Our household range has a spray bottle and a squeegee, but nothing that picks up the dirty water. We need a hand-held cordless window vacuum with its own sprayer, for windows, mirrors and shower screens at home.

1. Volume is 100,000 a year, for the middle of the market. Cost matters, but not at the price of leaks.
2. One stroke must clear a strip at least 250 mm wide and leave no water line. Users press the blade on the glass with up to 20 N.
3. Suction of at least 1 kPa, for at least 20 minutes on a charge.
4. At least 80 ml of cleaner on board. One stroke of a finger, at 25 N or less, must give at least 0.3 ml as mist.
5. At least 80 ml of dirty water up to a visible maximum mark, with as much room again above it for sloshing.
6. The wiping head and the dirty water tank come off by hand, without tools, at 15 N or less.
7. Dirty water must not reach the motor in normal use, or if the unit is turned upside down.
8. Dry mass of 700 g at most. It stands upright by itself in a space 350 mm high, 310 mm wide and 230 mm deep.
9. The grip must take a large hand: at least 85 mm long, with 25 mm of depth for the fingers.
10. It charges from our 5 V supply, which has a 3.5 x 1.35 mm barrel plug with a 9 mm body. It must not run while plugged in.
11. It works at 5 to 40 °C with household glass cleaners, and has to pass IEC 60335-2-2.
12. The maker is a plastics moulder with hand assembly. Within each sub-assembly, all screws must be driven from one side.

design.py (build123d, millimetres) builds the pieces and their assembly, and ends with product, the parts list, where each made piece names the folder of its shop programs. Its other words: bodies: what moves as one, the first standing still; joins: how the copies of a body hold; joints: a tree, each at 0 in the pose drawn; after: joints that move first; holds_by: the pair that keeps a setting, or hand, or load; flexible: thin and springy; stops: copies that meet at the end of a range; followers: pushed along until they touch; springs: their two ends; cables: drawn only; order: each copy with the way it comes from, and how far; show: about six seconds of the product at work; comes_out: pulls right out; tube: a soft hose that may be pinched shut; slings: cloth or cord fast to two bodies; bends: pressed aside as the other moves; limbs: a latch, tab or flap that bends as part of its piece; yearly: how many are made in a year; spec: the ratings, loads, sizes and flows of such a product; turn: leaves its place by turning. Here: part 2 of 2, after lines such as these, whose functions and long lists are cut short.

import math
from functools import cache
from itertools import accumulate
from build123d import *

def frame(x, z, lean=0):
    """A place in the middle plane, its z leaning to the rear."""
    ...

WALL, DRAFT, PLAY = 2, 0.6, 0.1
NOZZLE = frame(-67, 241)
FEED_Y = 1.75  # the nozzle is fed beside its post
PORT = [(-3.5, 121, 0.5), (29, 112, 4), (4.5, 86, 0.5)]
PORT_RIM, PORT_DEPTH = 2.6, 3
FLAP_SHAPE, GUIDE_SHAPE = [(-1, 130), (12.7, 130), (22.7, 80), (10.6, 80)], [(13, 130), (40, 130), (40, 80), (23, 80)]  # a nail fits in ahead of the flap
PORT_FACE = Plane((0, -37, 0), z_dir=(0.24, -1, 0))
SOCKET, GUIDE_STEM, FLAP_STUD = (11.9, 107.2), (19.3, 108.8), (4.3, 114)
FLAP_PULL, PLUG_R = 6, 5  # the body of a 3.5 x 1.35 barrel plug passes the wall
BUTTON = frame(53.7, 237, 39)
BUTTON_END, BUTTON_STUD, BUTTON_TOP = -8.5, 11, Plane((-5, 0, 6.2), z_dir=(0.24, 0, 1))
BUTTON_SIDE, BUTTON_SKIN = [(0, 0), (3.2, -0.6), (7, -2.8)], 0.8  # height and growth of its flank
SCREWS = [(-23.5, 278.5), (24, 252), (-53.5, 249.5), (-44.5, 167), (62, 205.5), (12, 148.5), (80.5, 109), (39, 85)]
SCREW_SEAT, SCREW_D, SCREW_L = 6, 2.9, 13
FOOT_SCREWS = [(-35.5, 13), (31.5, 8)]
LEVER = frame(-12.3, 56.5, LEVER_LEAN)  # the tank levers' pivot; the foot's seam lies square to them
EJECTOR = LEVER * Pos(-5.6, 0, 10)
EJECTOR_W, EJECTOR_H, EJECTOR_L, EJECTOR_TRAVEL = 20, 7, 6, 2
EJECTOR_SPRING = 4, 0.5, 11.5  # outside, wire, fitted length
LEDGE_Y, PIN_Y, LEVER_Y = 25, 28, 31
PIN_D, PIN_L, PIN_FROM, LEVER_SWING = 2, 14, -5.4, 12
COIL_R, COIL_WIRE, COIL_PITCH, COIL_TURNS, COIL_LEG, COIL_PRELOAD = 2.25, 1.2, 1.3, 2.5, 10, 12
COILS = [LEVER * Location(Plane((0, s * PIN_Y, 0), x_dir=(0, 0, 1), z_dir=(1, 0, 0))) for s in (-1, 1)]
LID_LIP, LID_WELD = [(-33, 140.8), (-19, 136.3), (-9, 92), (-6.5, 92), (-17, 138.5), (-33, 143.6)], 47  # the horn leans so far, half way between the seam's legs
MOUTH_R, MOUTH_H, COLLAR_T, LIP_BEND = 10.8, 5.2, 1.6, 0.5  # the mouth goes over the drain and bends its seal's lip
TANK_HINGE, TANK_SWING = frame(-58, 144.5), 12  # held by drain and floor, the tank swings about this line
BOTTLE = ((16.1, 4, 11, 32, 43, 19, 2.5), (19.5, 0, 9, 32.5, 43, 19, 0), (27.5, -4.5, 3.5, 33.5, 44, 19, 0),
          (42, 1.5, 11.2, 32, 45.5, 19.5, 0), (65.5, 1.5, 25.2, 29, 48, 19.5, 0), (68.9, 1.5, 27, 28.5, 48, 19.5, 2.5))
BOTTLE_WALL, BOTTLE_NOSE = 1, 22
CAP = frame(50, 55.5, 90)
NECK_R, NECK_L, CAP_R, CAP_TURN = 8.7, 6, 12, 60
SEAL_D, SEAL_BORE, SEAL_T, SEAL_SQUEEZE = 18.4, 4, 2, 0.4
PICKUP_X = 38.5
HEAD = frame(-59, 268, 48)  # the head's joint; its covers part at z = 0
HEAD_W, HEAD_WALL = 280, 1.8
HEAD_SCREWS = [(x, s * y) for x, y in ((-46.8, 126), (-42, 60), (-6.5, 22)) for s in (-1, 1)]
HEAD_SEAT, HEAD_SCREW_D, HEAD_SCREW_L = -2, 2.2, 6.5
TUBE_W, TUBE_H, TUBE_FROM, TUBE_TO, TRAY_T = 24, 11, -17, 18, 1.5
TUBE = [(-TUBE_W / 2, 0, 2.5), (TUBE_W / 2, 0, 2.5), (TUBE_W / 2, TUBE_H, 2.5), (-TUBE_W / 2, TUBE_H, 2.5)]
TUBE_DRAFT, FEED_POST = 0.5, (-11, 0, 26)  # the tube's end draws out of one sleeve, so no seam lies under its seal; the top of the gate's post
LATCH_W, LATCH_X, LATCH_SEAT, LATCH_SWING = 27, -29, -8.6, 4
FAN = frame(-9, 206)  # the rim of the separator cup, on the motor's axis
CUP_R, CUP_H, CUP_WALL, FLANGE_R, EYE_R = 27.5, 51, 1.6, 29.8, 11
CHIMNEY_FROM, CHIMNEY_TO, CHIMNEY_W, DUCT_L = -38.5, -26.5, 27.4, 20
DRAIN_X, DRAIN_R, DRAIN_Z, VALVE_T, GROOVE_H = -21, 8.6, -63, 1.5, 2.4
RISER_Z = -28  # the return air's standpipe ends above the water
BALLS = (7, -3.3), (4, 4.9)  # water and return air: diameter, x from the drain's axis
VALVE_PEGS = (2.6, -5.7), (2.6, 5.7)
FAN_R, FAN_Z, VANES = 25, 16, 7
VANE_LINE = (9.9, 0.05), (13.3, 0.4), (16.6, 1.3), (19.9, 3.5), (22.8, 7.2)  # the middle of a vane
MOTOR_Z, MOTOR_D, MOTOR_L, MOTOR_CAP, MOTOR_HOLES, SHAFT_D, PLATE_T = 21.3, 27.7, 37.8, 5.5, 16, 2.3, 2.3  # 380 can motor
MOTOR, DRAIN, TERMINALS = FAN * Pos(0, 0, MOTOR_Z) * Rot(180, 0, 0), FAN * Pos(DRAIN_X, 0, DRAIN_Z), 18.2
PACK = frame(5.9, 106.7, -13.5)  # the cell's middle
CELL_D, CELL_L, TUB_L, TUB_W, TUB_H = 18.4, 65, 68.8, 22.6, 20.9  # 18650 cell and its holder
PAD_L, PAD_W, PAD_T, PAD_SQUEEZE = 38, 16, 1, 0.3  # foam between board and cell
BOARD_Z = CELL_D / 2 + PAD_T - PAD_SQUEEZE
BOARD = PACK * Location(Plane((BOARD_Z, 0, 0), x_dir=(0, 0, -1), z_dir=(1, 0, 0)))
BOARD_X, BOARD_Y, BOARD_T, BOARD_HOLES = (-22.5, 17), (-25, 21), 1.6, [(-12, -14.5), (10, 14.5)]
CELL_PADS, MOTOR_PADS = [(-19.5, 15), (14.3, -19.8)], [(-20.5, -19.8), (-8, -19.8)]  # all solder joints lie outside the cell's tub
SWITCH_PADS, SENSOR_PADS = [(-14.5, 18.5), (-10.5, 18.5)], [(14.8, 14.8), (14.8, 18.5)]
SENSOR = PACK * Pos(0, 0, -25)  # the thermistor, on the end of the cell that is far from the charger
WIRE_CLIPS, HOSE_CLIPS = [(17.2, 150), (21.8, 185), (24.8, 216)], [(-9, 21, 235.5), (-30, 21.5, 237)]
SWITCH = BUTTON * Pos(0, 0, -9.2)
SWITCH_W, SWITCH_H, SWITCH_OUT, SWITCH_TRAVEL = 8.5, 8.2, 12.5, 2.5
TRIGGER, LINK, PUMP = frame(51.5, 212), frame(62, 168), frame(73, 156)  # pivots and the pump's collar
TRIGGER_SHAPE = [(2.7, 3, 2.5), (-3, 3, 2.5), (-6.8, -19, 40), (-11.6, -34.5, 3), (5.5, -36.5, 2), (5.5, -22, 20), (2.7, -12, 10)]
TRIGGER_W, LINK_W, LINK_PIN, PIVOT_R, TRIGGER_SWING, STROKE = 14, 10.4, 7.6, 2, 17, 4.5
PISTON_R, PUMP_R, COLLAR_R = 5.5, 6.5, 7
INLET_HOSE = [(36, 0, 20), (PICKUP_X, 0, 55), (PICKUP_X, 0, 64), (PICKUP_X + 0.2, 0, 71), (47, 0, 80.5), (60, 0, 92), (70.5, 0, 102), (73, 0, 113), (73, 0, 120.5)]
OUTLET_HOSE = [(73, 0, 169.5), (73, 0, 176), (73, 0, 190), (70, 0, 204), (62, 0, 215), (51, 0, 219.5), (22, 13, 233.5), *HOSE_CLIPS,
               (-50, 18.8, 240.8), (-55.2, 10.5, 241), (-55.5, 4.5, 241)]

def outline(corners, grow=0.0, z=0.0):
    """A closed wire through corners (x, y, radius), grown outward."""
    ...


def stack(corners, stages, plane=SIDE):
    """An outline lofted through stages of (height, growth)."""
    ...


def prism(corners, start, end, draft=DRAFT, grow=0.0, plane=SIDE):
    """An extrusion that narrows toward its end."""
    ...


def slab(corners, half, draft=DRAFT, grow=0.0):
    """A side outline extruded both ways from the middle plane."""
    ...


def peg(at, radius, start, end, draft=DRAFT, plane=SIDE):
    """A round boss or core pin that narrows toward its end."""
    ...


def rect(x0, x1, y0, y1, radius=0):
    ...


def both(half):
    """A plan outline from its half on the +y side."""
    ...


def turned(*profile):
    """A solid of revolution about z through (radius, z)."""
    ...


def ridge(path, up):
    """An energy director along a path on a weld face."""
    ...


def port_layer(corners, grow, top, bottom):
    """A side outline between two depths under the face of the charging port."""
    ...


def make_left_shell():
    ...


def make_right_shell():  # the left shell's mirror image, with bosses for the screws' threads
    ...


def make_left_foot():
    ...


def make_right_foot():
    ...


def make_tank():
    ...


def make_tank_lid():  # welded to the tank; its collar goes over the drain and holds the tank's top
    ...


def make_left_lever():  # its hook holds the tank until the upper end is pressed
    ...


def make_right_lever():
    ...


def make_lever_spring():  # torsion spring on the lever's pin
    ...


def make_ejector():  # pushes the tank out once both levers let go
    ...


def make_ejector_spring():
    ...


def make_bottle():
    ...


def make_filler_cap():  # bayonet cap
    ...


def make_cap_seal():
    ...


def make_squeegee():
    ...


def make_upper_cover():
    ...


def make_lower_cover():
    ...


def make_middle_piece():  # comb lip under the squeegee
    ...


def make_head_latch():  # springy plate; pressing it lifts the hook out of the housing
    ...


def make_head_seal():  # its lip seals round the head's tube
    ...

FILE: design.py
def make_intake_duct():  # joins the head's tube to the chimney
    with BuildPart() as duct:
        add(prism(TUBE, WALL + 0.2, DUCT_L, 2, 3.1, Plane.YZ))
        add([prism(TUBE, WALL, WALL + deep, 1, grow, Plane.YZ) for deep, grow in ((1.5, 1.83), (3.8, 1.35))], mode=Mode.SUBTRACT)  # the seal's seat, and room for its lip
        add(prism(TUBE, WALL, DUCT_L + 1, DRAFT + TUBE_DRAFT, 0.3, Plane.YZ), mode=Mode.SUBTRACT)
        add(ridge(Plane.YZ * outline(rect(-TUBE_W / 2, TUBE_W / 2, -0.4, TUBE_H + 0.4, 2), 0.6, DUCT_L), (1, 0, 0)))
    return duct.part


def gutter(wall=0.0):
    """Runs down the separator's front and ends in the drain."""
    return peg((DRAIN_X, 0), DRAIN_R + 1.9 - wall, 0, DRAIN_Z + GROOVE_H, 1, Plane.XY)

def cup_body(wall=0.0):
    """The separator with the pocket that takes the incoming air; with a wall, the room inside it."""
    with BuildPart() as body:
        add([peg((0, 0), CUP_R - wall, 0, -CUP_H - 5, 1, Plane.XY), gutter(wall)])
        split(bisect_by=Plane((-CUP_R, 0, wall - CUP_H), z_dir=(-0.08, 0, 1)))  # the floor falls to the drain
        add(prism(rect(CHIMNEY_FROM, -15, -CHIMNEY_W / 2, CHIMNEY_W / 2, 3), 0, wall - 18, 1, -wall, Plane.XY))
    return body.part


def air_way():
    return peg((DRAIN_X + BALLS[1][1], 0), 0.36 * BALLS[1][0] + 0.21, RISER_Z, -CUP_H, 0.52, Plane.XY)


def make_separator_cup():  # drops the water out of the air and drains it past the ball valves
    (water, water_x), (_, air_x) = BALLS
    with BuildPart() as cup:
        add([cup_body(), gutter(), peg((DRAIN_X, 0), DRAIN_R, DRAIN_Z, DRAIN_Z + GROOVE_H, 0, Plane.XY)])
        add(cup_body(CUP_WALL), mode=Mode.SUBTRACT)
        add(peg((DRAIN_X + air_x, 0), 2.95, 1 - CUP_H, RISER_Z, plane=Plane.XY))  # standpipe: the tank's air gets out however wet the floor is
        add([peg((DRAIN_X + x, 0), d / 2 + 0.7, DRAIN_Z, -CUP_H, plane=Plane.XY) for d, x in BALLS], mode=Mode.SUBTRACT)
        add([peg((DRAIN_X + water_x, 0), 0.36 * water, -CUP_H, 6 - CUP_H, 0, Plane.XY), air_way()], mode=Mode.SUBTRACT)
        add([peg((DRAIN_X + x, y), 1.25, DRAIN_Z, -CUP_H, plane=Plane.XY) for x, y in VALVE_PEGS], mode=Mode.SUBTRACT)
        add(ridge(cup_body(CUP_WALL / 2).faces().sort_by(Axis.Z)[-1].outer_wire(), (0, 0, 1)))
    return cup.part


def make_valve_cap():  # keeps the balls in their chambers
    with BuildPart() as cap:
        with BuildSketch():
            Circle(MOUTH_R - 0.3)  # its rim holds the drain's seal and centres the tank's mouth
            for d, x in BALLS:
                with Locations([(x, s * (d / 4 + 0.5)) for s in (-1, 1)]):
                    RectangleRounded(0.7 * d, d / 2 - 0.4, 0.5, mode=Mode.SUBTRACT)  # the ball lies on the rib between
        extrude(amount=-VALVE_T)
        chamfer(cap.faces().sort_by(Axis.Z)[0].outer_wire().edges(), 0.6)
        add([peg(at, 1.15, 0, 3, plane=Plane.XY) for at in VALVE_PEGS])  # locate it for welding
        add(ridge(Wire.make_circle(DRAIN_R - 0.5), (0, 0, 1)))
    return cap.part


def make_drain_seal():  # its lip bends in the tank's mouth
    hug, tip = DRAIN_R - 0.2, MOUTH_R + LIP_BEND
    with BuildPart() as seal:
        with BuildSketch(Plane.XZ):
            Polygon((hug, 0), (hug + 1.9, 0), (tip, GROOVE_H - 0.5), (tip - 0.75, GROOVE_H), (hug + 1.3, 1), (hug + 1, 1), (hug + 0.9, GROOVE_H), (hug, GROOVE_H), align=None)
        revolve()
    return seal.part


def chimney(wall=0.0):
    """Leads the air down from the intake duct; with a wall, the passage inside it."""
    upright = prism(rect(CHIMNEY_FROM, CHIMNEY_TO, -CHIMNEY_W / 2, CHIMNEY_W / 2, 3), 0, 70, 0.5, -wall, Plane.XY)
    return upright.split(Plane(FAN.inverse() * HEAD * Plane.YZ.offset(DUCT_L).location))


def make_fan_shroud():  # lid of the separator, with the chimney and the fan's inlet
    with BuildPart() as shroud:
        add(chimney())
        add(turned((EYE_R, 2), (EYE_R + 0.3, -26), (EYE_R + 1.5, -26), (EYE_R + 1.8, 0), (CUP_R - 2.9, 0), (CUP_R - 2.9, -2), (CUP_R - 1.7, -2), (CUP_R - 1.7, 0),
                   (FLANGE_R, 0), (FLANGE_R, 2), (FAN_R + 1.1, 2), (FAN_R + 1.1, 3.5), (FAN_R, 3.5), (FAN_R, 2)))
        add(prism(rect(CHIMNEY_FROM, -20, -CHIMNEY_W / 2, CHIMNEY_W / 2, 3), 0, 2, 0, plane=Plane.XY))
        add(chimney(1.4), mode=Mode.SUBTRACT)
    return shroud.part


def fan_cover(thick):
    return turned((EYE_R - 2, 0.5), (EYE_R - 2 + thick, 0.5), (EYE_R - 2 + thick, 5 - thick), (FAN_R, 10 - thick), (FAN_R, 10), (EYE_R - 2, 4.6))


def make_impeller():  # radial fan with backward curved vanes
    with BuildPart() as impeller:
        with PolarLocations(0, VANES):
            add(prism([(9.5, -0.7), (19.5, 0.3, 14), (23.6, 7.3), (22.5, 8), (18.7, 1.6, 12.6), (9.5, 0.7)], FAN_Z - 1.5, 4, plane=Plane.XY))
        add(turned((0, 0), (FAN_R, 0), (FAN_R, 10), (EYE_R - 2, 4.6), (0, 4.6)), mode=Mode.SUBTRACT)
        crest = Edge.make_spline([fan_cover(1.3).find_intersection_points(Axis((x, y, FAN_Z), (0, 0, -1)))[0][0] for x, y in VANE_LINE])
        with PolarLocations(0, VANES):
            add(ridge(crest, (0, 0, -1)))
        add(turned((0, 8.5), (3, 8.5), (3.5, FAN_Z - 1.5), (FAN_R, FAN_Z - 1.5), (FAN_R, FAN_Z), (0, FAN_Z)))
        Cylinder(SHAFT_D / 2 - 0.02, 2 * FAN_Z, mode=Mode.SUBTRACT)
    return impeller.part


def make_impeller_cover():
    with BuildPart() as cover:
        add(fan_cover(1.3))
    return cover.part


def make_motor_plate():  # bridges the impeller and carries the motor
    with BuildPart() as plate:
        add(peg((0, 0), 17, MOTOR_Z - PLATE_T, MOTOR_Z, 0, Plane.XY))
        with PolarLocations(0, 2, 45, 180):
            add(prism(rect(-32, 32, -6, 6), 2, MOTOR_Z, plane=Plane.XY))
        add(peg((0, 0), FAN_R + 3.1, 2, MOTOR_Z, plane=Plane.XY), mode=Mode.INTERSECT)
        add(peg((0, 0), FAN_R + 1.2, 2, MOTOR_Z - PLATE_T, plane=Plane.XY), mode=Mode.SUBTRACT)
        with PolarLocations(0, 4, 45):  # one under each leg
            add(ridge(Edge.make_circle(FAN_R + 2.15, Plane.XY.offset(2), -11, 11), (0, 0, -1)))
        Cylinder(5.05, 60, mode=Mode.SUBTRACT)
        with GridLocations(MOTOR_HOLES, 0, 2, 1):
            Cylinder(1.4, 60, mode=Mode.SUBTRACT)
    return plate.part


def make_damping_ring():  # beds the motor's tail in the shells
    inner = MOTOR_D / 2 - 0.85
    with BuildPart() as ring:
        with BuildSketch(Plane.XZ):
            Polygon((inner, -5), (15.7, -5), (15.7, 0), (14.5, 1.2), (11.5, 1.2), (11.5, 0), (inner, 0), align=None)
        revolve()
    return ring.part

def make_motor():  # 380 can motor
    with BuildPart() as motor:
        add(turned((0, -3), (SHAFT_D / 2 + 0.02, -3), (SHAFT_D / 2 + 0.02, 2), (5, 2), (5, 0), (MOTOR_D / 2, 0, 0.9), (MOTOR_D / 2, MOTOR_CAP - MOTOR_L),
                   (MOTOR_D / 2 - 0.5, MOTOR_CAP - MOTOR_L), (MOTOR_D / 2 - 0.5, -MOTOR_L), (5, -MOTOR_L), (5, -MOTOR_L - 2.5), (0, -MOTOR_L - 2.5)))
        with Locations((0, 0, -MOTOR_L - 2.5)), GridLocations(TERMINALS, 0, 2, 1):
            Box(0.4, 2.8, 5)  # terminals
        with GridLocations(MOTOR_HOLES, 0, 2, 1):
            Cylinder(1.25, 8, mode=Mode.SUBTRACT)
    return motor.part


def make_motor_shaft():  # its knurl bites into the impeller's hub
    with BuildPart() as shaft:
        add(peg((0, 0), SHAFT_D / 2, -2.9, 12, 0, Plane.XY))
        with PolarLocations(SHAFT_D / 2, 12):
            add(prism([(-0.05, -0.15), (0.08, 0), (-0.05, 0.15)], 6.5, 11, 0, plane=Plane.XY))
    return shaft.part


def tub(wall=0.0):
    """The cell's tub; with a wall, the room inside it and the ways out for the cell's leads."""
    body = prism(rect(-TUB_L / 2, TUB_L / 2, -TUB_W / 2, TUB_W / 2, 2), 0, wall - TUB_H, grow=-wall, plane=Plane.XY)
    return body + prism(rect(-40, 40, -2.5, 2.5), 0, -CELL_D / 2 - 2.5, 3, plane=Plane.XY) if wall else body


def make_cell_holder():  # carries the cell and the board
    with BuildPart() as holder:
        add(tub())
        for x, y in BOARD_HOLES:
            add(prism(rect(x - 2.6, x + 2.6, y - 2.6, y + 2.6, 2.5), 0, -8, plane=Plane.XY))
            add(prism(rect(x - 0.7, x + 0.7, y * 0.7, y * 0.9), 0, -8, plane=Plane.XY))
        add(tub(1.5), mode=Mode.SUBTRACT)
        with BuildPart():  # saddles, into which the pad presses the cell
            add([prism(rect(x - 0.6, x + 0.6, -10, 10), 1 - TUB_H, 6.5 - TUB_H, plane=Plane.XY) for x in (-19, 14)])
            add(peg((0, 0.15 - BOARD_Z), CELL_D / 2 + 0.15, -30, 30, 0, Plane.YZ), mode=Mode.SUBTRACT)  # takes the thickest 18650
        add([peg(at, 0.92, 0, -9, plane=Plane.XY) for at in BOARD_HOLES], mode=Mode.SUBTRACT)
    return holder.part


def make_cell():  # 18650 cell
    return turned((0, 0), (CELL_D / 2, 0, 0.5), (CELL_D / 2, CELL_L - 1.2, 0.5), (3.3, CELL_L - 1.2), (3.3, CELL_L), (0, CELL_L))


def make_cell_pad():  # foam tape, sticky on both faces: insulates the cell from the board and keeps it still
    with BuildPart() as pad:
        with BuildSketch():
            RectangleRounded(PAD_L, PAD_W, 2)
        extrude(amount=PAD_T)
    return pad.part


def make_thermistor():  # film type, bent round the cell
    with BuildPart() as sensor:
        with BuildSketch(Plane.XZ):
            Polygon(*(corner[:2] for corner in rect(CELL_D / 2, CELL_D / 2 + 0.5, 0, 6)), align=None)
        revolve(revolution_arc=22)
    return sensor.part


def make_board():
    with BuildPart() as board:
        with BuildSketch():
            Polygon(*(corner[:2] for corner in rect(*BOARD_X, *BOARD_Y)), align=None)
            with Locations(BOARD_HOLES):
                Circle(1.2, mode=Mode.SUBTRACT)
        extrude(amount=BOARD_T)
    return board.part


def port_cover(shape, pull=0.0):
    head = 30.4 - pull
    with BuildPart() as flap:
        add(port_layer(PORT, -PORT_RIM - 0.2, 0.3, PORT_DEPTH))
        add(prism(shape, 0, 45, 0), mode=Mode.INTERSECT)
        plug = peg(SOCKET, PLUG_R + PLAY, 20, 40, 0) - peg(SOCKET, PLUG_R - 1.3, 20, 40, 0)
        add(plug.split(PORT_FACE.offset(-1), Keep.BOTTOM).split(PORT_FACE.offset(-PORT_DEPTH - 1.8)))
        add([peg(FLAP_STUD, 1.15, 34, head, 0), peg(FLAP_STUD, 1.8, head, head - 2.5, 15)])  # tether
    return flap.part


def make_port_flap():  # pulls out on its tether and swings aside
    return port_cover(FLAP_SHAPE, FLAP_PULL)


def make_light_guide():
    with BuildPart() as guide:
        add(port_layer(PORT, -PORT_RIM - PLAY, 0.3, PORT_DEPTH))
        add(prism(GUIDE_SHAPE, 0, 45, 0), mode=Mode.INTERSECT)
        add(peg(GUIDE_STEM, 1.45, 30, 25.2, 0))  # reaches the lamps
    return guide.part


def make_blanking_piece():  # fills the port's twin on the right side
    return port_cover(PORT).mirror(Plane.XZ)


def button_room(grow=0.0):
    """The hollow under the soft key, whose thin flanks fold as the thumb sinks its top."""
    shape = both([(BUTTON_END + 1.1, 7.7, 1), (4, 6.5, 19), (BUTTON_STUD - 2, 4.9, 1)])
    return stack(shape, [(z, inward + grow) for z, inward in BUTTON_SIDE], Plane.XY).split(BUTTON_TOP.offset(grow - BUTTON_SKIN), Keep.BOTTOM)


def make_button_cover():  # soft key over the switch
    shape = both([(BUTTON_END + 0.1, 8.8, 2), (4, 7.5, 20), (17.5, 3, 1.5)])
    with BuildPart() as cover:
        add(stack(shape, BUTTON_SIDE, Plane.XY).split(BUTTON_TOP, Keep.BOTTOM))
        add(stack(both([(0.6, 4.6, 1.5), (9.5, 4.6, 12), (18, 2.4, 1.5)]), [(0, 0), (0.5, -0.6)], Plane(BUTTON_TOP.origin, (1, 0, -0.24), BUTTON_TOP.z_dir)))  # thumb pad
        add(prism(rect(BUTTON_END - 2.5, BUTTON_END + 1, -4, 4), 0, 1.4, 0, plane=Plane.XY))  # tongue
        add(button_room(), mode=Mode.SUBTRACT)
        add(peg((0, 0), 1.5, 4.6, SWITCH_OUT - 9.1, 3, Plane.XY))  # bears on the switch
        add(Pos(BUTTON_STUD, 0, 0) * turned((0, 0), (1.2, 0), (1.2, -WALL - 0.1), (1.9, -WALL - 0.1), (1, -WALL - 1.6), (0, -WALL - 1.6)))
    return cover.part


def make_switch():  # latching push switch 8.5 x 8.5
    with BuildPart() as switch:
        add(prism(rect(-SWITCH_W / 2, SWITCH_W / 2, -SWITCH_W / 2, SWITCH_W / 2), 0, SWITCH_H, 0, plane=Plane.XY))
        add([prism(rect(-w, w, -w, w), SWITCH_H - 4.25, z, 0, plane=Plane.XY) for w, z in ((1.75, SWITCH_H), (2.25, SWITCH_H - 0.75))], mode=Mode.SUBTRACT)
        with Locations((0, 0, -1.75)), GridLocations(2.5, 5, 3, 2):
            Box(0.6, 0.3, 3.5)
    return switch.part


def make_switch_stem():
    with BuildPart() as stem:
        add([prism(rect(-w, w, -w, w), SWITCH_H - 1.75, z, 0, plane=Plane.XY) for w, z in ((1.65, SWITCH_OUT), (2.15, SWITCH_H - 0.75))])
    return stem.part


def trigger_pocket():
    with BuildPart() as pocket:
        add(prism(rect(-4.6, 4.6, -33.7, -2.8, 1.2), 25, -14, plane=Plane.YZ))
        add(prism(rect(-3.9, 3.9, -38, -30), 25, -5, plane=Plane.YZ))
        add(slab([(-1.5, -2), (-4.9, -19.4, 40), (-10.5, -39), (60, -39), (60, -2)], 6, 0), mode=Mode.INTERSECT)
        add(prism(both([(-14, 1.15), (7, 0.9)]), -28, -20, 0, plane=Plane.XY) & slab([(-14, -27.7), (5.5, -27.2, 1), (5.5, -20.5, 1), (-14, -20)], 2, 0), mode=Mode.SUBTRACT)  # bears on the link
    return pocket.part


def axle(half):
    """A pivot across the housing, chamfered to find its holes as the shells close."""
    end = [(0, half), (PIVOT_R - 0.5, half), (PIVOT_R, half - 0.5)]
    return Rot(90, 0, 0) * turned(*both(end))


def make_trigger():
    with BuildPart() as trigger:
        add(stack(TRIGGER_SHAPE, [(-TRIGGER_W / 2, -1.6), (1.6 - TRIGGER_W / 2, -0.06), (0, 0), (TRIGGER_W / 2 - 1.6, -0.06), (TRIGGER_W / 2, -1.6)]))
        add(axle(9.3))
        add([trigger_pocket(), peg((0, 0), 0.95, -9.3, 0), peg((0, 0), 0.95, 9.3, 0)], mode=Mode.SUBTRACT)
    return trigger.part


def make_link():  # turns the trigger's swing into the pump's stroke
    with BuildPart() as link:
        add(axle(LINK_PIN))
        add(slab([(1.6, -1), (5.2, 8, 12), (-1.7, 23, 1.7), (-5.5, 21, 1.7), (0.8, 7.8, 8), (-1.9, 0.3)], LINK_W / 2 - 2))  # bowed, so that it swings forward and goes in past the hose
        with Locations([(0, s * (LINK_W / 2 - 1), 0) for s in (-1, 1)]):  # fork
            add([slab([(0.5, -1.5), (5.5, 0.5), (11, 0.9), (11, 4.3), (1.2, 4.6)], 1, 0), peg((11, 2.3), 2, -1, 1, 0)])
    return link.part


def make_pump():  # plunger pump; its check valves are left undrawn
    return turned((2.05, 0), (COLLAR_R, 0), (COLLAR_R, -7), (COLLAR_R + 1.5, -7), (COLLAR_R + 1.5, -9), (PUMP_R, -9), (PUMP_R, -31), (1.7, -34), (1.7, -42), (1, -42), (1, -27),
                  (3.1, -27), (3.1, -9 - STROKE), (PISTON_R + 0.05, -9 - STROKE), (PISTON_R + 0.05, -6), (2.05, -6))


def make_coil(outer, wire, length):
    return turned(*rect(outer / 2 - wire, outer / 2, 0, length))


def make_pump_stem():
    return turned((1, 9.5), (2, 9.5), (2, -6), (PISTON_R, -6), (PISTON_R, -9), (1, -9))


def hose_tail(length, barb=0.0):
    """A seamless tail over which the outlet hose is stretched; a low barb strips out of the steel."""
    return turned((0, 0), (1.6 - barb, 0), (1.53, length - 2), (1.53 + barb, length - 1.7), (1.2, length), (0, length))


def make_outlet_fitting():  # the link's fork presses its flange
    with BuildPart() as fitting:
        with BuildSketch(Plane.XZ):
            Polygon((2, 4.7), (3.4, 4.7), (3.4, 10.3), (6, 10.3), (6, 12.3), (0.6, 12.3), (0.6, 9.5), (1.96, 9.5), (1.96, 5.4), (1.9, 5.1), align=None)  # a ring grips the stem
        revolve()
        add(Pos(0, 0, 12.3) * hose_tail(6.7, 0.07))
        Cylinder(0.6, 40, mode=Mode.SUBTRACT)
    return fitting.part


def nozzle_bores():
    """The nozzle's seat, with the groove for its barb, the post that shuts its swirl chamber and the feed; and the tail's bore."""
    seat = Rot(0, 90, 0) * turned((0, 0), (2.5, 0), (2.5, 3.1), (2.62, 3.1), (2.5, 5), (1.15, 5), (1.1, 2.2), (0, 2.2))
    return [seat + peg((FEED_Y, 0), 0.58, 4.5, 12.3, plane=Plane.YZ), peg((11.5, 0), 0.6, -10, -1.3, 0)]


def make_nozzle_holder():
    with BuildPart() as holder:
        add([peg((0, 0), 4, 0.3, 6, 0, Plane.YZ), peg((FEED_Y, 0), 2, 6, 13.5, plane=Plane.YZ)])
        add(prism(rect(-4.7, 4.7, -4.7, 4.7, 2.7), 2.4, 3.7, 0, plane=Plane.YZ))  # flange
        add(Location((11.5, 2, 0), (-90, 0, 0)) * hose_tail(8))
        add(nozzle_bores(), mode=Mode.SUBTRACT)
    return holder.part


def make_nozzle():
    with BuildPart() as nozzle:
        with BuildSketch(Plane.XZ):
            Polygon((0.2, 0.5), (1.2, 0), (2.53, 0), (2.53, 2.8), (2.62, 2.8), (2.4, 4), (1.4, 4), (1.4, 1.9), (0.7, 1.9), (0.7, 1.5), (0.2, 1), align=None)
        revolve()
        with PolarLocations(0, 2):  # feed the swirl chamber at a tangent
            add(prism(rect(0, 1.3, 0.3, 0.68), 1.5, 1.9, 0, plane=Plane.XY), mode=Mode.SUBTRACT)
    return nozzle.part


def make_grommet():  # seals the pickup hose in the bottle
    return turned((2.3, 1.8), (6, 1.8, 0.7), (6, 0), (4.3, 0), (4.3, -BOTTLE_WALL), (5, -BOTTLE_WALL), (3.8, -3), (2.3, -3))


def make_hose(points, start, end, outer, bore):
    with BuildPart() as hose:
        with BuildLine():
            path = Spline(*points, tangents=(start, end))
        with BuildSketch(Plane(points[0], z_dir=start)):
            Circle(outer / 2)
            Circle(bore / 2, mode=Mode.SUBTRACT)
        sweep(path=path)
    return hose.part


def make_screw(d, length, head=1.9, high=0.83, point=0.8):
    """A pan head screw with a cross recess."""
    with BuildPart() as screw:
        add(turned((0, -length), (d / 2 - d * point / 2, -length), (d / 2, d * point - length), (d / 2, 0), (head * d / 2, 0), (head * d / 2, high * d, 0.4 * d), (0, high * d)))
        with Locations((0, 0, high * d)), PolarLocations(0, 2, 0, 180):
            Box(d, 0.22 * d, d, mode=Mode.SUBTRACT)
    return screw.part


def make_pin():  # coiled from thin strip but drawn solid
    return turned((0.7, 0), (PIN_D / 2, 0, 0.25), (PIN_D / 2, PIN_L, 0.25), (0.7, PIN_L))


def make_ball(d):
    return Solid.make_sphere(d / 2)


def at(place, x=0.0, y=0.0, z=0.0):
    return [round(v, 2) for v in (place * Pos(x, y, z)).position]


def way(place, x=0.0, y=0.0, z=0.0):
    return [round(v, 4) for v in (place * Pos(x, y, z)).position - place.position]


if __name__ == "__main__":
    body_screw, small_screw = make_screw(SCREW_D, SCREW_L), make_screw(HEAD_SCREW_D, HEAD_SCREW_L)
    motor_screw, spring, pin = make_screw(2.5, 5, 2, 0.84, 0.12), make_lever_spring(), make_pin()
    ejector_spring = make_ejector_spring()
    assembly = Compound(children=[
        Location() * make_left_shell(),  # Left shell-1
        Location() * make_left_foot(),  # Left foot-1
        Location() * make_right_foot(),  # Right foot-1
        *[Location((x, -SCREW_SEAT, z), (90, 0, 0)) * body_screw for x, z in SCREWS + FOOT_SCREWS],  # Body screw
        HEAD * make_upper_cover(),  # Upper head cover-1
        HEAD * make_lower_cover(),  # Lower head cover-1
        HEAD * make_middle_piece(),  # Middle head piece-1
        HEAD * make_squeegee(),  # Squeegee strip-1
        HEAD * make_head_latch(),  # Head latch-1
        *[HEAD * Location(p, (180, 0, 0)) * small_screw for p in [(x, y, HEAD_SEAT) for x, y in HEAD_SCREWS] + [(LATCH_X, 0, LATCH_SEAT)]],  # Head screw
        HEAD * make_head_seal(),  # Head seal-1
        HEAD * make_intake_duct(),  # Intake duct-1
        FAN * make_separator_cup(),  # Separator cup-1
        FAN * make_fan_shroud(),  # Fan shroud-1
        DRAIN * make_valve_cap(),  # Valve cap-1
        DRAIN * make_drain_seal(),  # Drain seal-1
        DRAIN * Pos(BALLS[0][1], 0, BALLS[0][0] / 2) * make_ball(BALLS[0][0]),  # Water ball-1
        DRAIN * Pos(BALLS[1][1], 0, BALLS[1][0] / 2) * make_ball(BALLS[1][0]),  # Air ball-1
        FAN * make_impeller(),  # Impeller-1
        FAN * make_impeller_cover(),  # Impeller cover-1
        FAN * make_motor_plate(),  # Motor plate-1
        MOTOR * make_motor(),  # Motor-1
        MOTOR * make_motor_shaft(),  # Motor shaft-1
        *[MOTOR * Pos(s * MOTOR_HOLES / 2, 0, PLATE_T) * motor_screw for s in (-1, 1)],  # Motor screw
        FAN * Pos(0, 0, MOTOR_Z + MOTOR_L) * make_damping_ring(),  # Damping ring-1
        Location() * make_tank(),  # Tank-1
        Location() * make_tank_lid(),  # Tank lid-1
        LEVER * make_left_lever(),  # Left tank lever-1
        LEVER * make_right_lever(),  # Right tank lever-1
        *[LEVER * Location((PIN_FROM, s * PIN_Y, 0), (0, 90, 0)) * pin for s in (-1, 1)],  # Lever pin
        *[place * spring for place in COILS],  # Lever spring
        EJECTOR * make_ejector(),  # Tank ejector-1
        *[EJECTOR * Location((1.3, s * 6, 0), (0, 90, 0)) * ejector_spring for s in (-1, 1)],  # Ejector spring
        Location() * make_bottle(),  # Cleaner bottle-1
        CAP * make_filler_cap(),  # Filler cap-1
        CAP * Pos(0, 0, NECK_L - SEAL_SQUEEZE) * make_cap_seal(),  # Cap seal-1
        Pos(PICKUP_X, 0, BOTTLE[-1][0]) * make_grommet(),  # Pickup grommet-1
        Location() * make_hose(INLET_HOSE, (0.1, 0, 1), (0, 0, 1), 5, 3),  # Inlet hose-1
        Location() * make_hose(OUTLET_HOSE, (0, 0, 1), (0, -1, 0), 4, 2.5),  # Outlet hose-1
        PUMP * make_pump(),  # Pump-1
        PUMP * make_pump_stem(),  # Pump stem-1
        PUMP * Pos(0, 0, -27) * make_coil(6, 0.8, 18),  # Pump spring-1
        PUMP * make_outlet_fitting(),  # Outlet fitting-1
        TRIGGER * make_trigger(),  # Trigger-1
        LINK * make_link(),  # Trigger link-1
        NOZZLE * make_nozzle_holder(),  # Nozzle holder-1
        NOZZLE * Location((0.3, 0, 0), (0, 90, 0)) * make_nozzle(),  # Nozzle-1
        BOARD * make_cell_holder(),  # Cell holder-1
        PACK * Pos(0, 0, -CELL_L / 2) * make_cell(),  # Cell-1
        SENSOR * make_thermistor(),  # Thermistor-1
        BOARD * Pos(sum(BOARD_X) / 2, 0, -PAD_T) * make_cell_pad(),  # Cell pad-1
        BOARD * make_board(),  # Circuit board-1
        *[BOARD * Pos(x, y, BOARD_T) * small_screw for x, y in BOARD_HOLES],  # Board screw
        Location() * make_port_flap(),  # Port flap-1
        Location() * make_light_guide(),  # Light guide-1
        Location() * make_blanking_piece(),  # Blanking piece-1
        BUTTON * make_button_cover(),  # Button cover-1
        SWITCH * make_switch(),  # Switch-1
        SWITCH * make_switch_stem(),  # Switch stem-1
        Location() * make_right_shell(),  # Right shell-1
    ])


def made(name, material, finish, **more):
    return {name: {"folder": name.lower().replace(" ", "_"), "material": material, "finish": finish, **more}}


def copies(name, first, last):
    return [f"{name}-{n}" for n in range(first, last + 1)]


def put(names, direction=None, travel=40, **more):
    return {"put": [n if n[0] == "@" or n[-1].isdigit() else n + "-1" for n in names.split(", ")], **({"from": direction, "travel": travel} if direction else {}), **more}


def loom(y):  # the leads' way through the forks of the right shell, behind the wall of the exhaust
    first, *rest = ([x, y, z] for x, z in WIRE_CLIPS)
    return [16.8, y, 143], first, [19.2, y, 160], *rest


def lead(colour, pad, *points):
    """A wire of 0.35 mm2 from a pad of the board."""
    return {"d": 1.3, "finish": f"{colour} plastic", "through": [["housing", p] for p in (at(BOARD, *pad, BOARD_T), at(BOARD, *pad, BOARD_T + 2), *points)]}


WHITE, GREY, DARK = "white plastic", "light grey plastic", "dark grey plastic"
UP, DOWN, LEFT, RIGHT = [0, 0, 1], [0, 0, -1], [0, -1, 0], [0, 1, 0]
MOTOR_UNIT, SWITCH_UNIT = "small brushed DC motor 380, 3.6 V 13 W, 18000 rpm, knurled shaft", "PCB latching push switch 8.5 x 8.5, self-locking"
PUMP_UNIT = "plunger spray pump 0.4 ml with return spring and check valves"
product = {
    "name": "Cordless window vacuum with sprayer",
    "yearly": 100000,
    "pieces": {
        **made("Left shell", "ABS", WHITE), **made("Right shell", "ABS", WHITE), **made("Left foot", "ABS", WHITE), **made("Right foot", "ABS", WHITE),
        **made("Upper head cover", "ABS", WHITE), **made("Lower head cover", "ABS", WHITE), **made("Middle head piece", "ABS", GREY),
        **made("Squeegee strip", "rubber EPDM", "grey rubber"), **made("Head latch", "acetal (POM)", GREY), **made("Head seal", "rubber NBR", "black rubber"),
        **made("Intake duct", "ABS", GREY), **made("Separator cup", "ABS", GREY), **made("Fan shroud", "ABS", GREY),
        **made("Valve cap", "ABS", GREY), **made("Drain seal", "rubber NBR", "black rubber"),
        **made("Impeller", "PA6-GF30", DARK), **made("Impeller cover", "PA6-GF30", DARK), **made("Motor plate", "ABS", GREY),
        **made("Damping ring", "rubber NR", "black rubber"), **made("Tank", "ABS", "clear"), **made("Tank lid", "ABS", "clear"),  # clear ABS is the grade MABS
        **made("Left tank lever", "ABS", GREY), **made("Right tank lever", "ABS", GREY), **made("Lever spring", "stainless spring steel 301", "stainless steel"),

        **made("Cleaner bottle", "HDPE", WHITE), **made("Filler cap", "PP", GREY), **made("Cap seal", "silicone", "white rubber"), **made("Pickup grommet", "silicone", "white rubber"),
        **made("Outlet fitting", "acetal (POM)", WHITE), **made("Trigger", "ABS", GREY), **made("Trigger link", "PA6-GF30", DARK),
        **made("Nozzle holder", "acetal (POM)", GREY), **made("Nozzle", "acetal (POM)", WHITE), **made("Cell holder", "ABS V0", DARK),
        **made("Circuit board", "FR4", "green plastic"), **made("Port flap", "TPE", GREY), **made("Light guide", "PC", "clear"), **made("Button cover", "TPE", GREY),
        **made("Blanking piece", "TPE", GREY), **made("Tank ejector", "acetal (POM)", WHITE), **made("Ejector spring", "stainless steel 304", "stainless steel"),
        **made("Cell pad", "foam", "black foam"),
        "Body screw": {"bought": "TAPPING 2.9x13"},
        "Head screw": {"bought": "TAPPING 2.2x6.5", "material": "stainless steel 304", "finish": "stainless steel"},
        "Board screw": {"bought": "TAPPING 2.2x6.5"},
        "Motor screw": {"bought": "ISO7045 M2.5x5"},  # ordered with a thread-locking patch, which this name leaves out
        "Lever pin": {"bought": "coiled spring pin ISO 8751 2 x 14, light duty", "material": "stainless spring steel 301", "finish": "stainless steel", "grams": 0.2, "flexible": True},
        "Water ball": {"bought": "BALL 7", "material": "stainless steel 304"},
        "Air ball": {"bought": "BALL 4", "material": "stainless steel 304"},
        "Cell": {"bought": "CELL 18650"},
        "Thermistor": {"bought": "NTC thermistor 10k, film type, with leads", "material": "PET", "finish": "orange plastic", "grams": 0.1},
        "Motor": {"bought": MOTOR_UNIT, "material": "steel", "finish": "zinc steel", "grams": 70,
                  "threads": [{"male": False, "d": 2.5, "pitch": 0.45, "from": [s * MOTOR_HOLES / 2, 0, 0], "to": [s * MOTOR_HOLES / 2, 0, -4]} for s in (-1, 1)]},
        "Motor shaft": {"bought": MOTOR_UNIT, "material": "steel", "finish": "steel", "grams": 0.5},
        "Switch": {"bought": SWITCH_UNIT, "material": "pa66", "finish": "black plastic", "grams": 1},
        "Switch stem": {"bought": SWITCH_UNIT, "material": "pom", "finish": WHITE, "grams": 0.1},
        "Pump": {"bought": PUMP_UNIT, "material": "PP", "finish": WHITE, "grams": 4},
        "Pump stem": {"bought": PUMP_UNIT, "material": "PP", "finish": WHITE, "grams": 0.5},
        "Pump spring": {"bought": PUMP_UNIT, "material": "stainless steel 304", "finish": "stainless steel", "grams": 0.6},
        "Inlet hose": {"bought": "silicone hose 5 x 3, 115 long", "material": "silicone", "finish": "clear", "grams": 1.6, "tube": 5, "flexible": True},
        "Outlet hose": {"bought": "polyurethane hose 4 x 2.5, 10 bar, 185 long", "material": "TPU", "finish": "clear", "grams": 1.5, "tube": 4, "flexible": True},
    },
    "bodies": {
        "housing": ["Right shell-1"],
        "head": ["Upper head cover-1", "Lower head cover-1", "Middle head piece-1", "Squeegee strip-1", "Head latch-1", *copies("Head screw", 1, 7)],
        "tank": ["Tank-1", "Tank lid-1"], "left lever": ["Left tank lever-1"], "right lever": ["Right tank lever-1"],
        "rotor": ["Motor shaft-1", "Impeller-1", "Impeller cover-1"], "water ball": ["Water ball-1"], "air ball": ["Air ball-1"],
        "trigger": ["Trigger-1"], "link": ["Trigger link-1"], "plunger": ["Pump stem-1", "Outlet fitting-1"],
        "ejector": ["Tank ejector-1"], "stem": ["Switch stem-1"], "cap": ["Filler cap-1", "Cap seal-1"], "flap": ["Port flap-1"],
    },
    "joins": [[a + "-1", b + "-1", how] for a, b, how in (  # the welds are ultrasonic; each ridge is drawn as moulded, in the piece into which it melts
        ("Tank lid", "Tank", "weld"), ("Impeller cover", "Impeller", "weld"), ("Fan shroud", "Separator cup", "weld"), ("Intake duct", "Fan shroud", "weld"),
        ("Motor plate", "Fan shroud", "weld"), ("Impeller", "Motor shaft", "press"), ("Valve cap", "Separator cup", "weld"), ("Drain seal", "Separator cup", "press"),
        ("Damping ring", "Motor", "press"), ("Outlet fitting", "Pump stem", "press"), ("Nozzle", "Nozzle holder", "press"), ("Cap seal", "Filler cap", "press"),
        ("Inlet hose", "Pump", "press"), ("Outlet hose", "Nozzle holder", "press"), ("Pickup grommet", "Cleaner bottle", "snap"),
        ("Light guide", "Left shell", "glue"), ("Blanking piece", "Right shell", "snap"), ("Cell pad", "Circuit board", "glue"), ("Cell pad", "Cell", "glue"), ("Thermistor", "Cell", "glue"),
        ("Squeegee strip", "Upper head cover", "clamp"), ("Lever pin", "Left shell", "press"))] + [["Lever pin-2", "Right shell-1", "press"]],
    "joints": [
        {"name": "fan", "type": "hinge", "on": "housing", "moves": "rotor", "at": at(FAN), "axis": DOWN},
        {"name": "switch", "type": "slide", "on": "housing", "moves": "stem", "at": at(SWITCH, z=SWITCH_OUT), "axis": way(SWITCH, z=-1), "range": [0, SWITCH_TRAVEL],
         "holds_by": ["Switch stem-1", "Switch-1"]},
        {"name": "trigger", "type": "hinge", "on": "housing", "moves": "trigger", "at": at(TRIGGER), "axis": LEFT, "range": [0, TRIGGER_SWING], "holds_by": "hand"},
        {"name": "link", "type": "hinge", "on": "housing", "moves": "link", "at": at(LINK), "axis": RIGHT, "range": [0, 22]},
        {"name": "pump", "type": "slide", "on": "housing", "moves": "plunger", "at": at(PUMP), "axis": DOWN, "range": [0, STROKE]},
        *({"name": f"{side} lever", "type": "hinge", "on": "housing", "moves": f"{side} lever", "at": at(LEVER, y=s * PIN_Y), "axis": way(LEVER, s), "range": [0, LEVER_SWING]}
          for side, s in (("left", -1), ("right", 1))),
        {"name": "tank", "type": "turn-slide", "on": "housing", "moves": "tank", "at": at(TANK_HINGE), "axis": [-1, 0, 0], "about": RIGHT,
         "range": {"turn": [0, TANK_SWING], "slide": [0, 60]}, "comes_out": True, "after": {"left lever": LEVER_SWING, "right lever": LEVER_SWING, "tank.turn": TANK_SWING},
         "holds_by": ["Left tank lever-1", "Tank-1"]},  # its foot slides down the bay's floor until the mouth is off the drain; both levers hold it
        {"name": "ejector", "type": "slide", "on": "housing", "moves": "ejector", "at": at(EJECTOR), "axis": way(EJECTOR, -1), "range": [0, EJECTOR_TRAVEL]},
        {"name": "head", "type": "slide", "on": "housing", "moves": "head", "at": at(HEAD, z=TUBE_H / 2), "axis": way(HEAD, -1), "range": [0, 25], "comes_out": True,
         "after": {"latch": LATCH_SWING}, "holds_by": "hand"},  # the latch's hook holds it in, and a hand only once that is pressed
        {"name": "cap", "type": "hinge", "on": "housing", "moves": "cap", "at": at(CAP), "axis": [1, 0, 0], "range": [0, CAP_TURN],
         "holds_by": ["Cap seal-1", "Cleaner bottle-1"]},  # a bayonet: at the end of its turn it pulls right off
        {"name": "flap", "type": "turn-slide", "on": "housing", "moves": "flap", "at": at(frame(*FLAP_STUD), y=-32), "axis": LEFT, "range": {"slide": [0, FLAP_PULL], "turn": [0, 90]},
         "after": {"flap.slide": FLAP_PULL}, "holds_by": ["Port flap-1", "Left shell-1"]},
        *({"name": name, "type": "slide", "on": "housing", "moves": name, "at": at(DRAIN, x), "axis": UP, "range": [0, round(-CUP_H - DRAIN_Z - 0.847 * d, 2)], "holds_by": "load"}
          for name, (d, x) in zip(("water ball", "air ball"), BALLS)),
    ],
    "limbs": [{"name": "latch", "of": "Head latch-1", "box": [[LATCH_X + 4.2, -15, -17], [9, 15, -7]], "at": at(HEAD, LATCH_X + 4.2, 0, -10.4), "axis": LEFT, "range": [0, LATCH_SWING]}],
    "stops": [{"joint": "left lever", "at": 0, "between": ["Left tank lever-1", "Left shell-1"]}, {"joint": "left lever", "at": LEVER_SWING, "between": ["Left tank lever-1", "Left shell-1"]},
              {"joint": "right lever", "at": 0, "between": ["Right tank lever-1", "Right shell-1"]}, {"joint": "right lever", "at": LEVER_SWING, "between": ["Right tank lever-1", "Right shell-1"]},
              *({"joint": "trigger", "at": angle, "between": ["Trigger-1", "Left shell-1"]} for angle in (0, TRIGGER_SWING)),
              {"joint": "cap", "at": 0, "between": ["Filler cap-1", "Cleaner bottle-1"]}, {"joint": "cap", "at": CAP_TURN, "between": ["Filler cap-1", "Cleaner bottle-1"]}],
    "followers": [{"joint": "link", "between": ["Trigger link-1", "Trigger-1"], "toward": -1}, {"joint": "pump", "between": ["Outlet fitting-1", "Trigger link-1"], "toward": -1},
                  {"joint": "ejector", "between": ["Tank ejector-1", "Tank-1"], "toward": 1}],
    "springs": [{"copy": f"Lever spring-{n}", "from": ["housing", at(LEVER, 0, s * (LEDGE_Y + COIL_WIRE / 2), COIL_LEG)],
                 "to": [f"{side} lever", at(LEVER, 0, s * (LEVER_Y - COIL_WIRE / 2), COIL_LEG)]} for n, side, s in ((1, "left", -1), (2, "right", 1))]
    + [{"copy": f"Ejector spring-{n}", "from": ["ejector", at(EJECTOR, 1.3, y)], "to": ["housing", at(EJECTOR, 1.3 + EJECTOR_SPRING[2], y)]} for n, y in ((1, -6), (2, 6))]
    + [{"copy": "Pump spring-1", "from": ["housing", at(PUMP, z=-27)], "to": ["plunger", at(PUMP, z=-9)]}],
    "cables": [  # the cell's leads are soldered to spot-welded tabs, which are left undrawn
        *(lead(colour, pad, at(BOARD, s * 25, -s * 4, 2.5), at(BOARD, s * (CELL_L / 2 + 1), 0, 0), at(BOARD, s * (CELL_L / 2 + 1), 0, -7), at(PACK, z=-s * CELL_L / 2))
          for colour, pad, s in zip(("red", "black"), CELL_PADS, (-1, 1))),
        *(lead(colour, pad, *loom(y), [24.5, y, 232], [17.5, y, 250], [14.8, y, 263], [8, y, 268.2], at(FAN, x + 3, y, MOTOR_Z + MOTOR_L + 4), at(MOTOR, x, 0, -MOTOR_L - 4))
          for colour, pad, x, y in zip(("red", "black"), MOTOR_PADS, (-TERMINALS / 2, TERMINALS / 2), (4.4, 5.8))),
        *(lead("blue", pad, *loom(y), [27, y, 222], [35, y - 5, 223], at(SWITCH, x, -2.5, -5.5), at(SWITCH, x, -2.5, -3)) for pad, x, y in zip(SWITCH_PADS, (0, -2.5), (1.6, 3))),
        *({**lead("white", pad, at(SENSOR, CELL_D / 2 + 3, y + 2, 3), at(SENSOR, CELL_D / 2 + 0.3, y, 3)), "d": 0.7} for pad, y in zip(SENSOR_PADS, (1, 2.5))),
    ],
    "spec": {"size": [202, HEAD_W, 315], "grams": 595, "volts": 3.6, "watts": 13, "run_hours": 0.42,
             "work": [{"drive": "trigger", "by": "finger", "out": "pump", "travel": 4, "newtons": 29}],
             "loads": [{"in": "Tank-1", "bar": -0.013}, {"in": "Cleaner bottle-1", "bar": -0.03}, {"in": "Outlet hose-1", "bar": 3}],
             "flows": [{"of": "air", "in": at(HEAD, -55, 0, -4), "out": [-10, -30, 225], "bore": 1},
                       {"of": "air", "in": at(HEAD, -30, 0, 6), "out": at(FAN, z=-5), "bore": 7},
                       {"of": "water", "in": at(FAN, DRAIN_X, 0, 8 - CUP_H), "out": [-30, 0, 100], "open": {"water ball": 0, "air ball": 0}, "bore": 1},
                       {"of": "air", "in": [-30, 0, 130], "out": at(FAN, DRAIN_X + BALLS[1][1], 0, RISER_Z - 2), "open": {"water ball": 0, "air ball": 0}, "bore": 1},
                       {"of": "water", "bar": 3, "in": INLET_HOSE[1], "out": OUTLET_HOSE[-3], "bore": 0.8}]},
    "bends": [["Drain seal-1", "Tank lid-1"]],  # the lip lies in the mouth, but is drawn as moulded
    "slings": [["Outlet hose-1", "housing", "plunger"]],  # a hose on a tail at each end, which bows as the plunger moves
    "order": [
        {"group": "impeller", "steps": [put("Impeller"), put("Impeller cover", DOWN)]},
        {"group": "drive", "steps": [put("Motor, Motor shaft"), put("Motor plate", DOWN), put("Motor screw-1, Motor screw-2", DOWN), put("@impeller", DOWN), put("Damping ring", UP)]},
        {"group": "tank", "steps": [put("Tank"), put("Tank lid", way(frame(0, 0, LID_WELD), z=1))]},
        {"group": "suction unit", "steps": [put("Separator cup"), put("Water ball, Air ball", DOWN), put("Drain seal", DOWN), put("Valve cap", DOWN), put("Fan shroud", UP),
                                            put("Intake duct", way(HEAD, -1)), put("Head seal", way(HEAD, -1)), put("@drive", UP, 70)]},
        {"group": "board", "steps": [put("Circuit board"), put("Cell pad", way(BOARD, z=-1))]},
        {"group": "battery", "steps": [put("Cell holder"), put("Cell", way(BOARD, z=1)), put("Thermistor", way(BOARD, z=1)), put("@board", way(BOARD, z=1)),
                                       put("Board screw-1, Board screw-2", way(BOARD, z=1))]},
        {"group": "nozzle", "steps": [put("Nozzle holder"), put("Nozzle", [-1, 0, 0])]},
        {"group": "sprayer", "steps": [put("Pump, Pump stem, Pump spring"), put("Outlet fitting", UP), put("Outlet hose", UP, 10), put("@nozzle", LEFT, 15)]},
        {"group": "ejector", "steps": [put("Tank ejector"), put("Ejector spring-1, Ejector spring-2", way(EJECTOR, 1))]},
        {"group": "bottle", "steps": [put("Cleaner bottle"), put("Pickup grommet", UP)]},
        {"group": "left side", "steps": [put("Left shell"), put("Left foot", LEFT, 50), put("Light guide", LEFT), put("Port flap", LEFT),
                                         put("Lever spring-1", LEFT), put("Left tank lever", LEFT), put("Lever pin-1", way(LEVER, -1))]},
        {"group": "head", "steps": [put("Lower head cover"), put("Middle head piece", way(HEAD, z=1)), put("Squeegee strip", way(HEAD, z=1)), put("Upper head cover", way(HEAD, z=1)),
                                    put("Head latch", way(HEAD, z=-1)), put(", ".join(copies("Head screw", 1, 7)), way(HEAD, z=-1))]},
        {"group": "cap", "steps": [put("Filler cap"), put("Cap seal", [-1, 0, 0])]},
        put("Right shell"), put("Right foot", RIGHT, 50), put("Blanking piece", RIGHT), put("Lever spring-2", RIGHT), put("Right tank lever", RIGHT), put("Lever pin-2", way(LEVER, -1)),
        put("@battery", LEFT, 60), put("@sprayer", LEFT, 50), put("Trigger link", LEFT, turn={"at": at(LINK), "axis": LEFT, "angle": 41}), put("Trigger", LEFT),
        put("@bottle", LEFT, 70), put("Inlet hose", in_place="threaded"), put("@suction unit", LEFT, 70),
        put("Switch, Switch stem", LEFT), put("Button cover", LEFT), put("@ejector", LEFT),
        put("@left side", LEFT, 60), put(", ".join(copies("Body screw", 1, 10)), LEFT, 50),  # the leads are soldered before this
        put("@tank", [-1, 0, 0], 70, turn={"at": at(TANK_HINGE), "axis": RIGHT, "angle": TANK_SWING},
            aside={"Left tank lever-1": [0, -3.5, 0], "Right tank lever-1": [0, 3.5, 0]}),  # its barbs swing the levers about their pins
        put("@head", way(HEAD, -1)), put("@cap", [1, 0, 0], 20, turn={"at": at(CAP), "axis": [1, 0, 0], "angle": CAP_TURN}),
    ],
    "show": [{"move": {"trigger": TRIGGER_SWING}, "seconds": 0.5}, {"move": {"trigger": 0}, "seconds": 0.4}, {"move": {"switch": SWITCH_TRAVEL}, "seconds": 0.3},
             {"light": True, "seconds": 0.1}, {"move": {"fan": 2160}, "seconds": 1.4, "steady": True}, {"move": {"switch": 0}, "seconds": 0.3}, {"light": False, "seconds": 0.1},
             {"move": {"left lever": LEVER_SWING, "right lever": LEVER_SWING}, "seconds": 0.4}, {"move": {"tank.turn": TANK_SWING}, "seconds": 0.5}, {"move": {"tank.slide": 60}, "seconds": 0.6},
             {"move": {"tank.slide": 0}, "seconds": 0.6}, {"move": {"tank.turn": 0}, "seconds": 0.5}, {"move": {"left lever": 0, "right lever": 0}, "seconds": 0.3}],
}
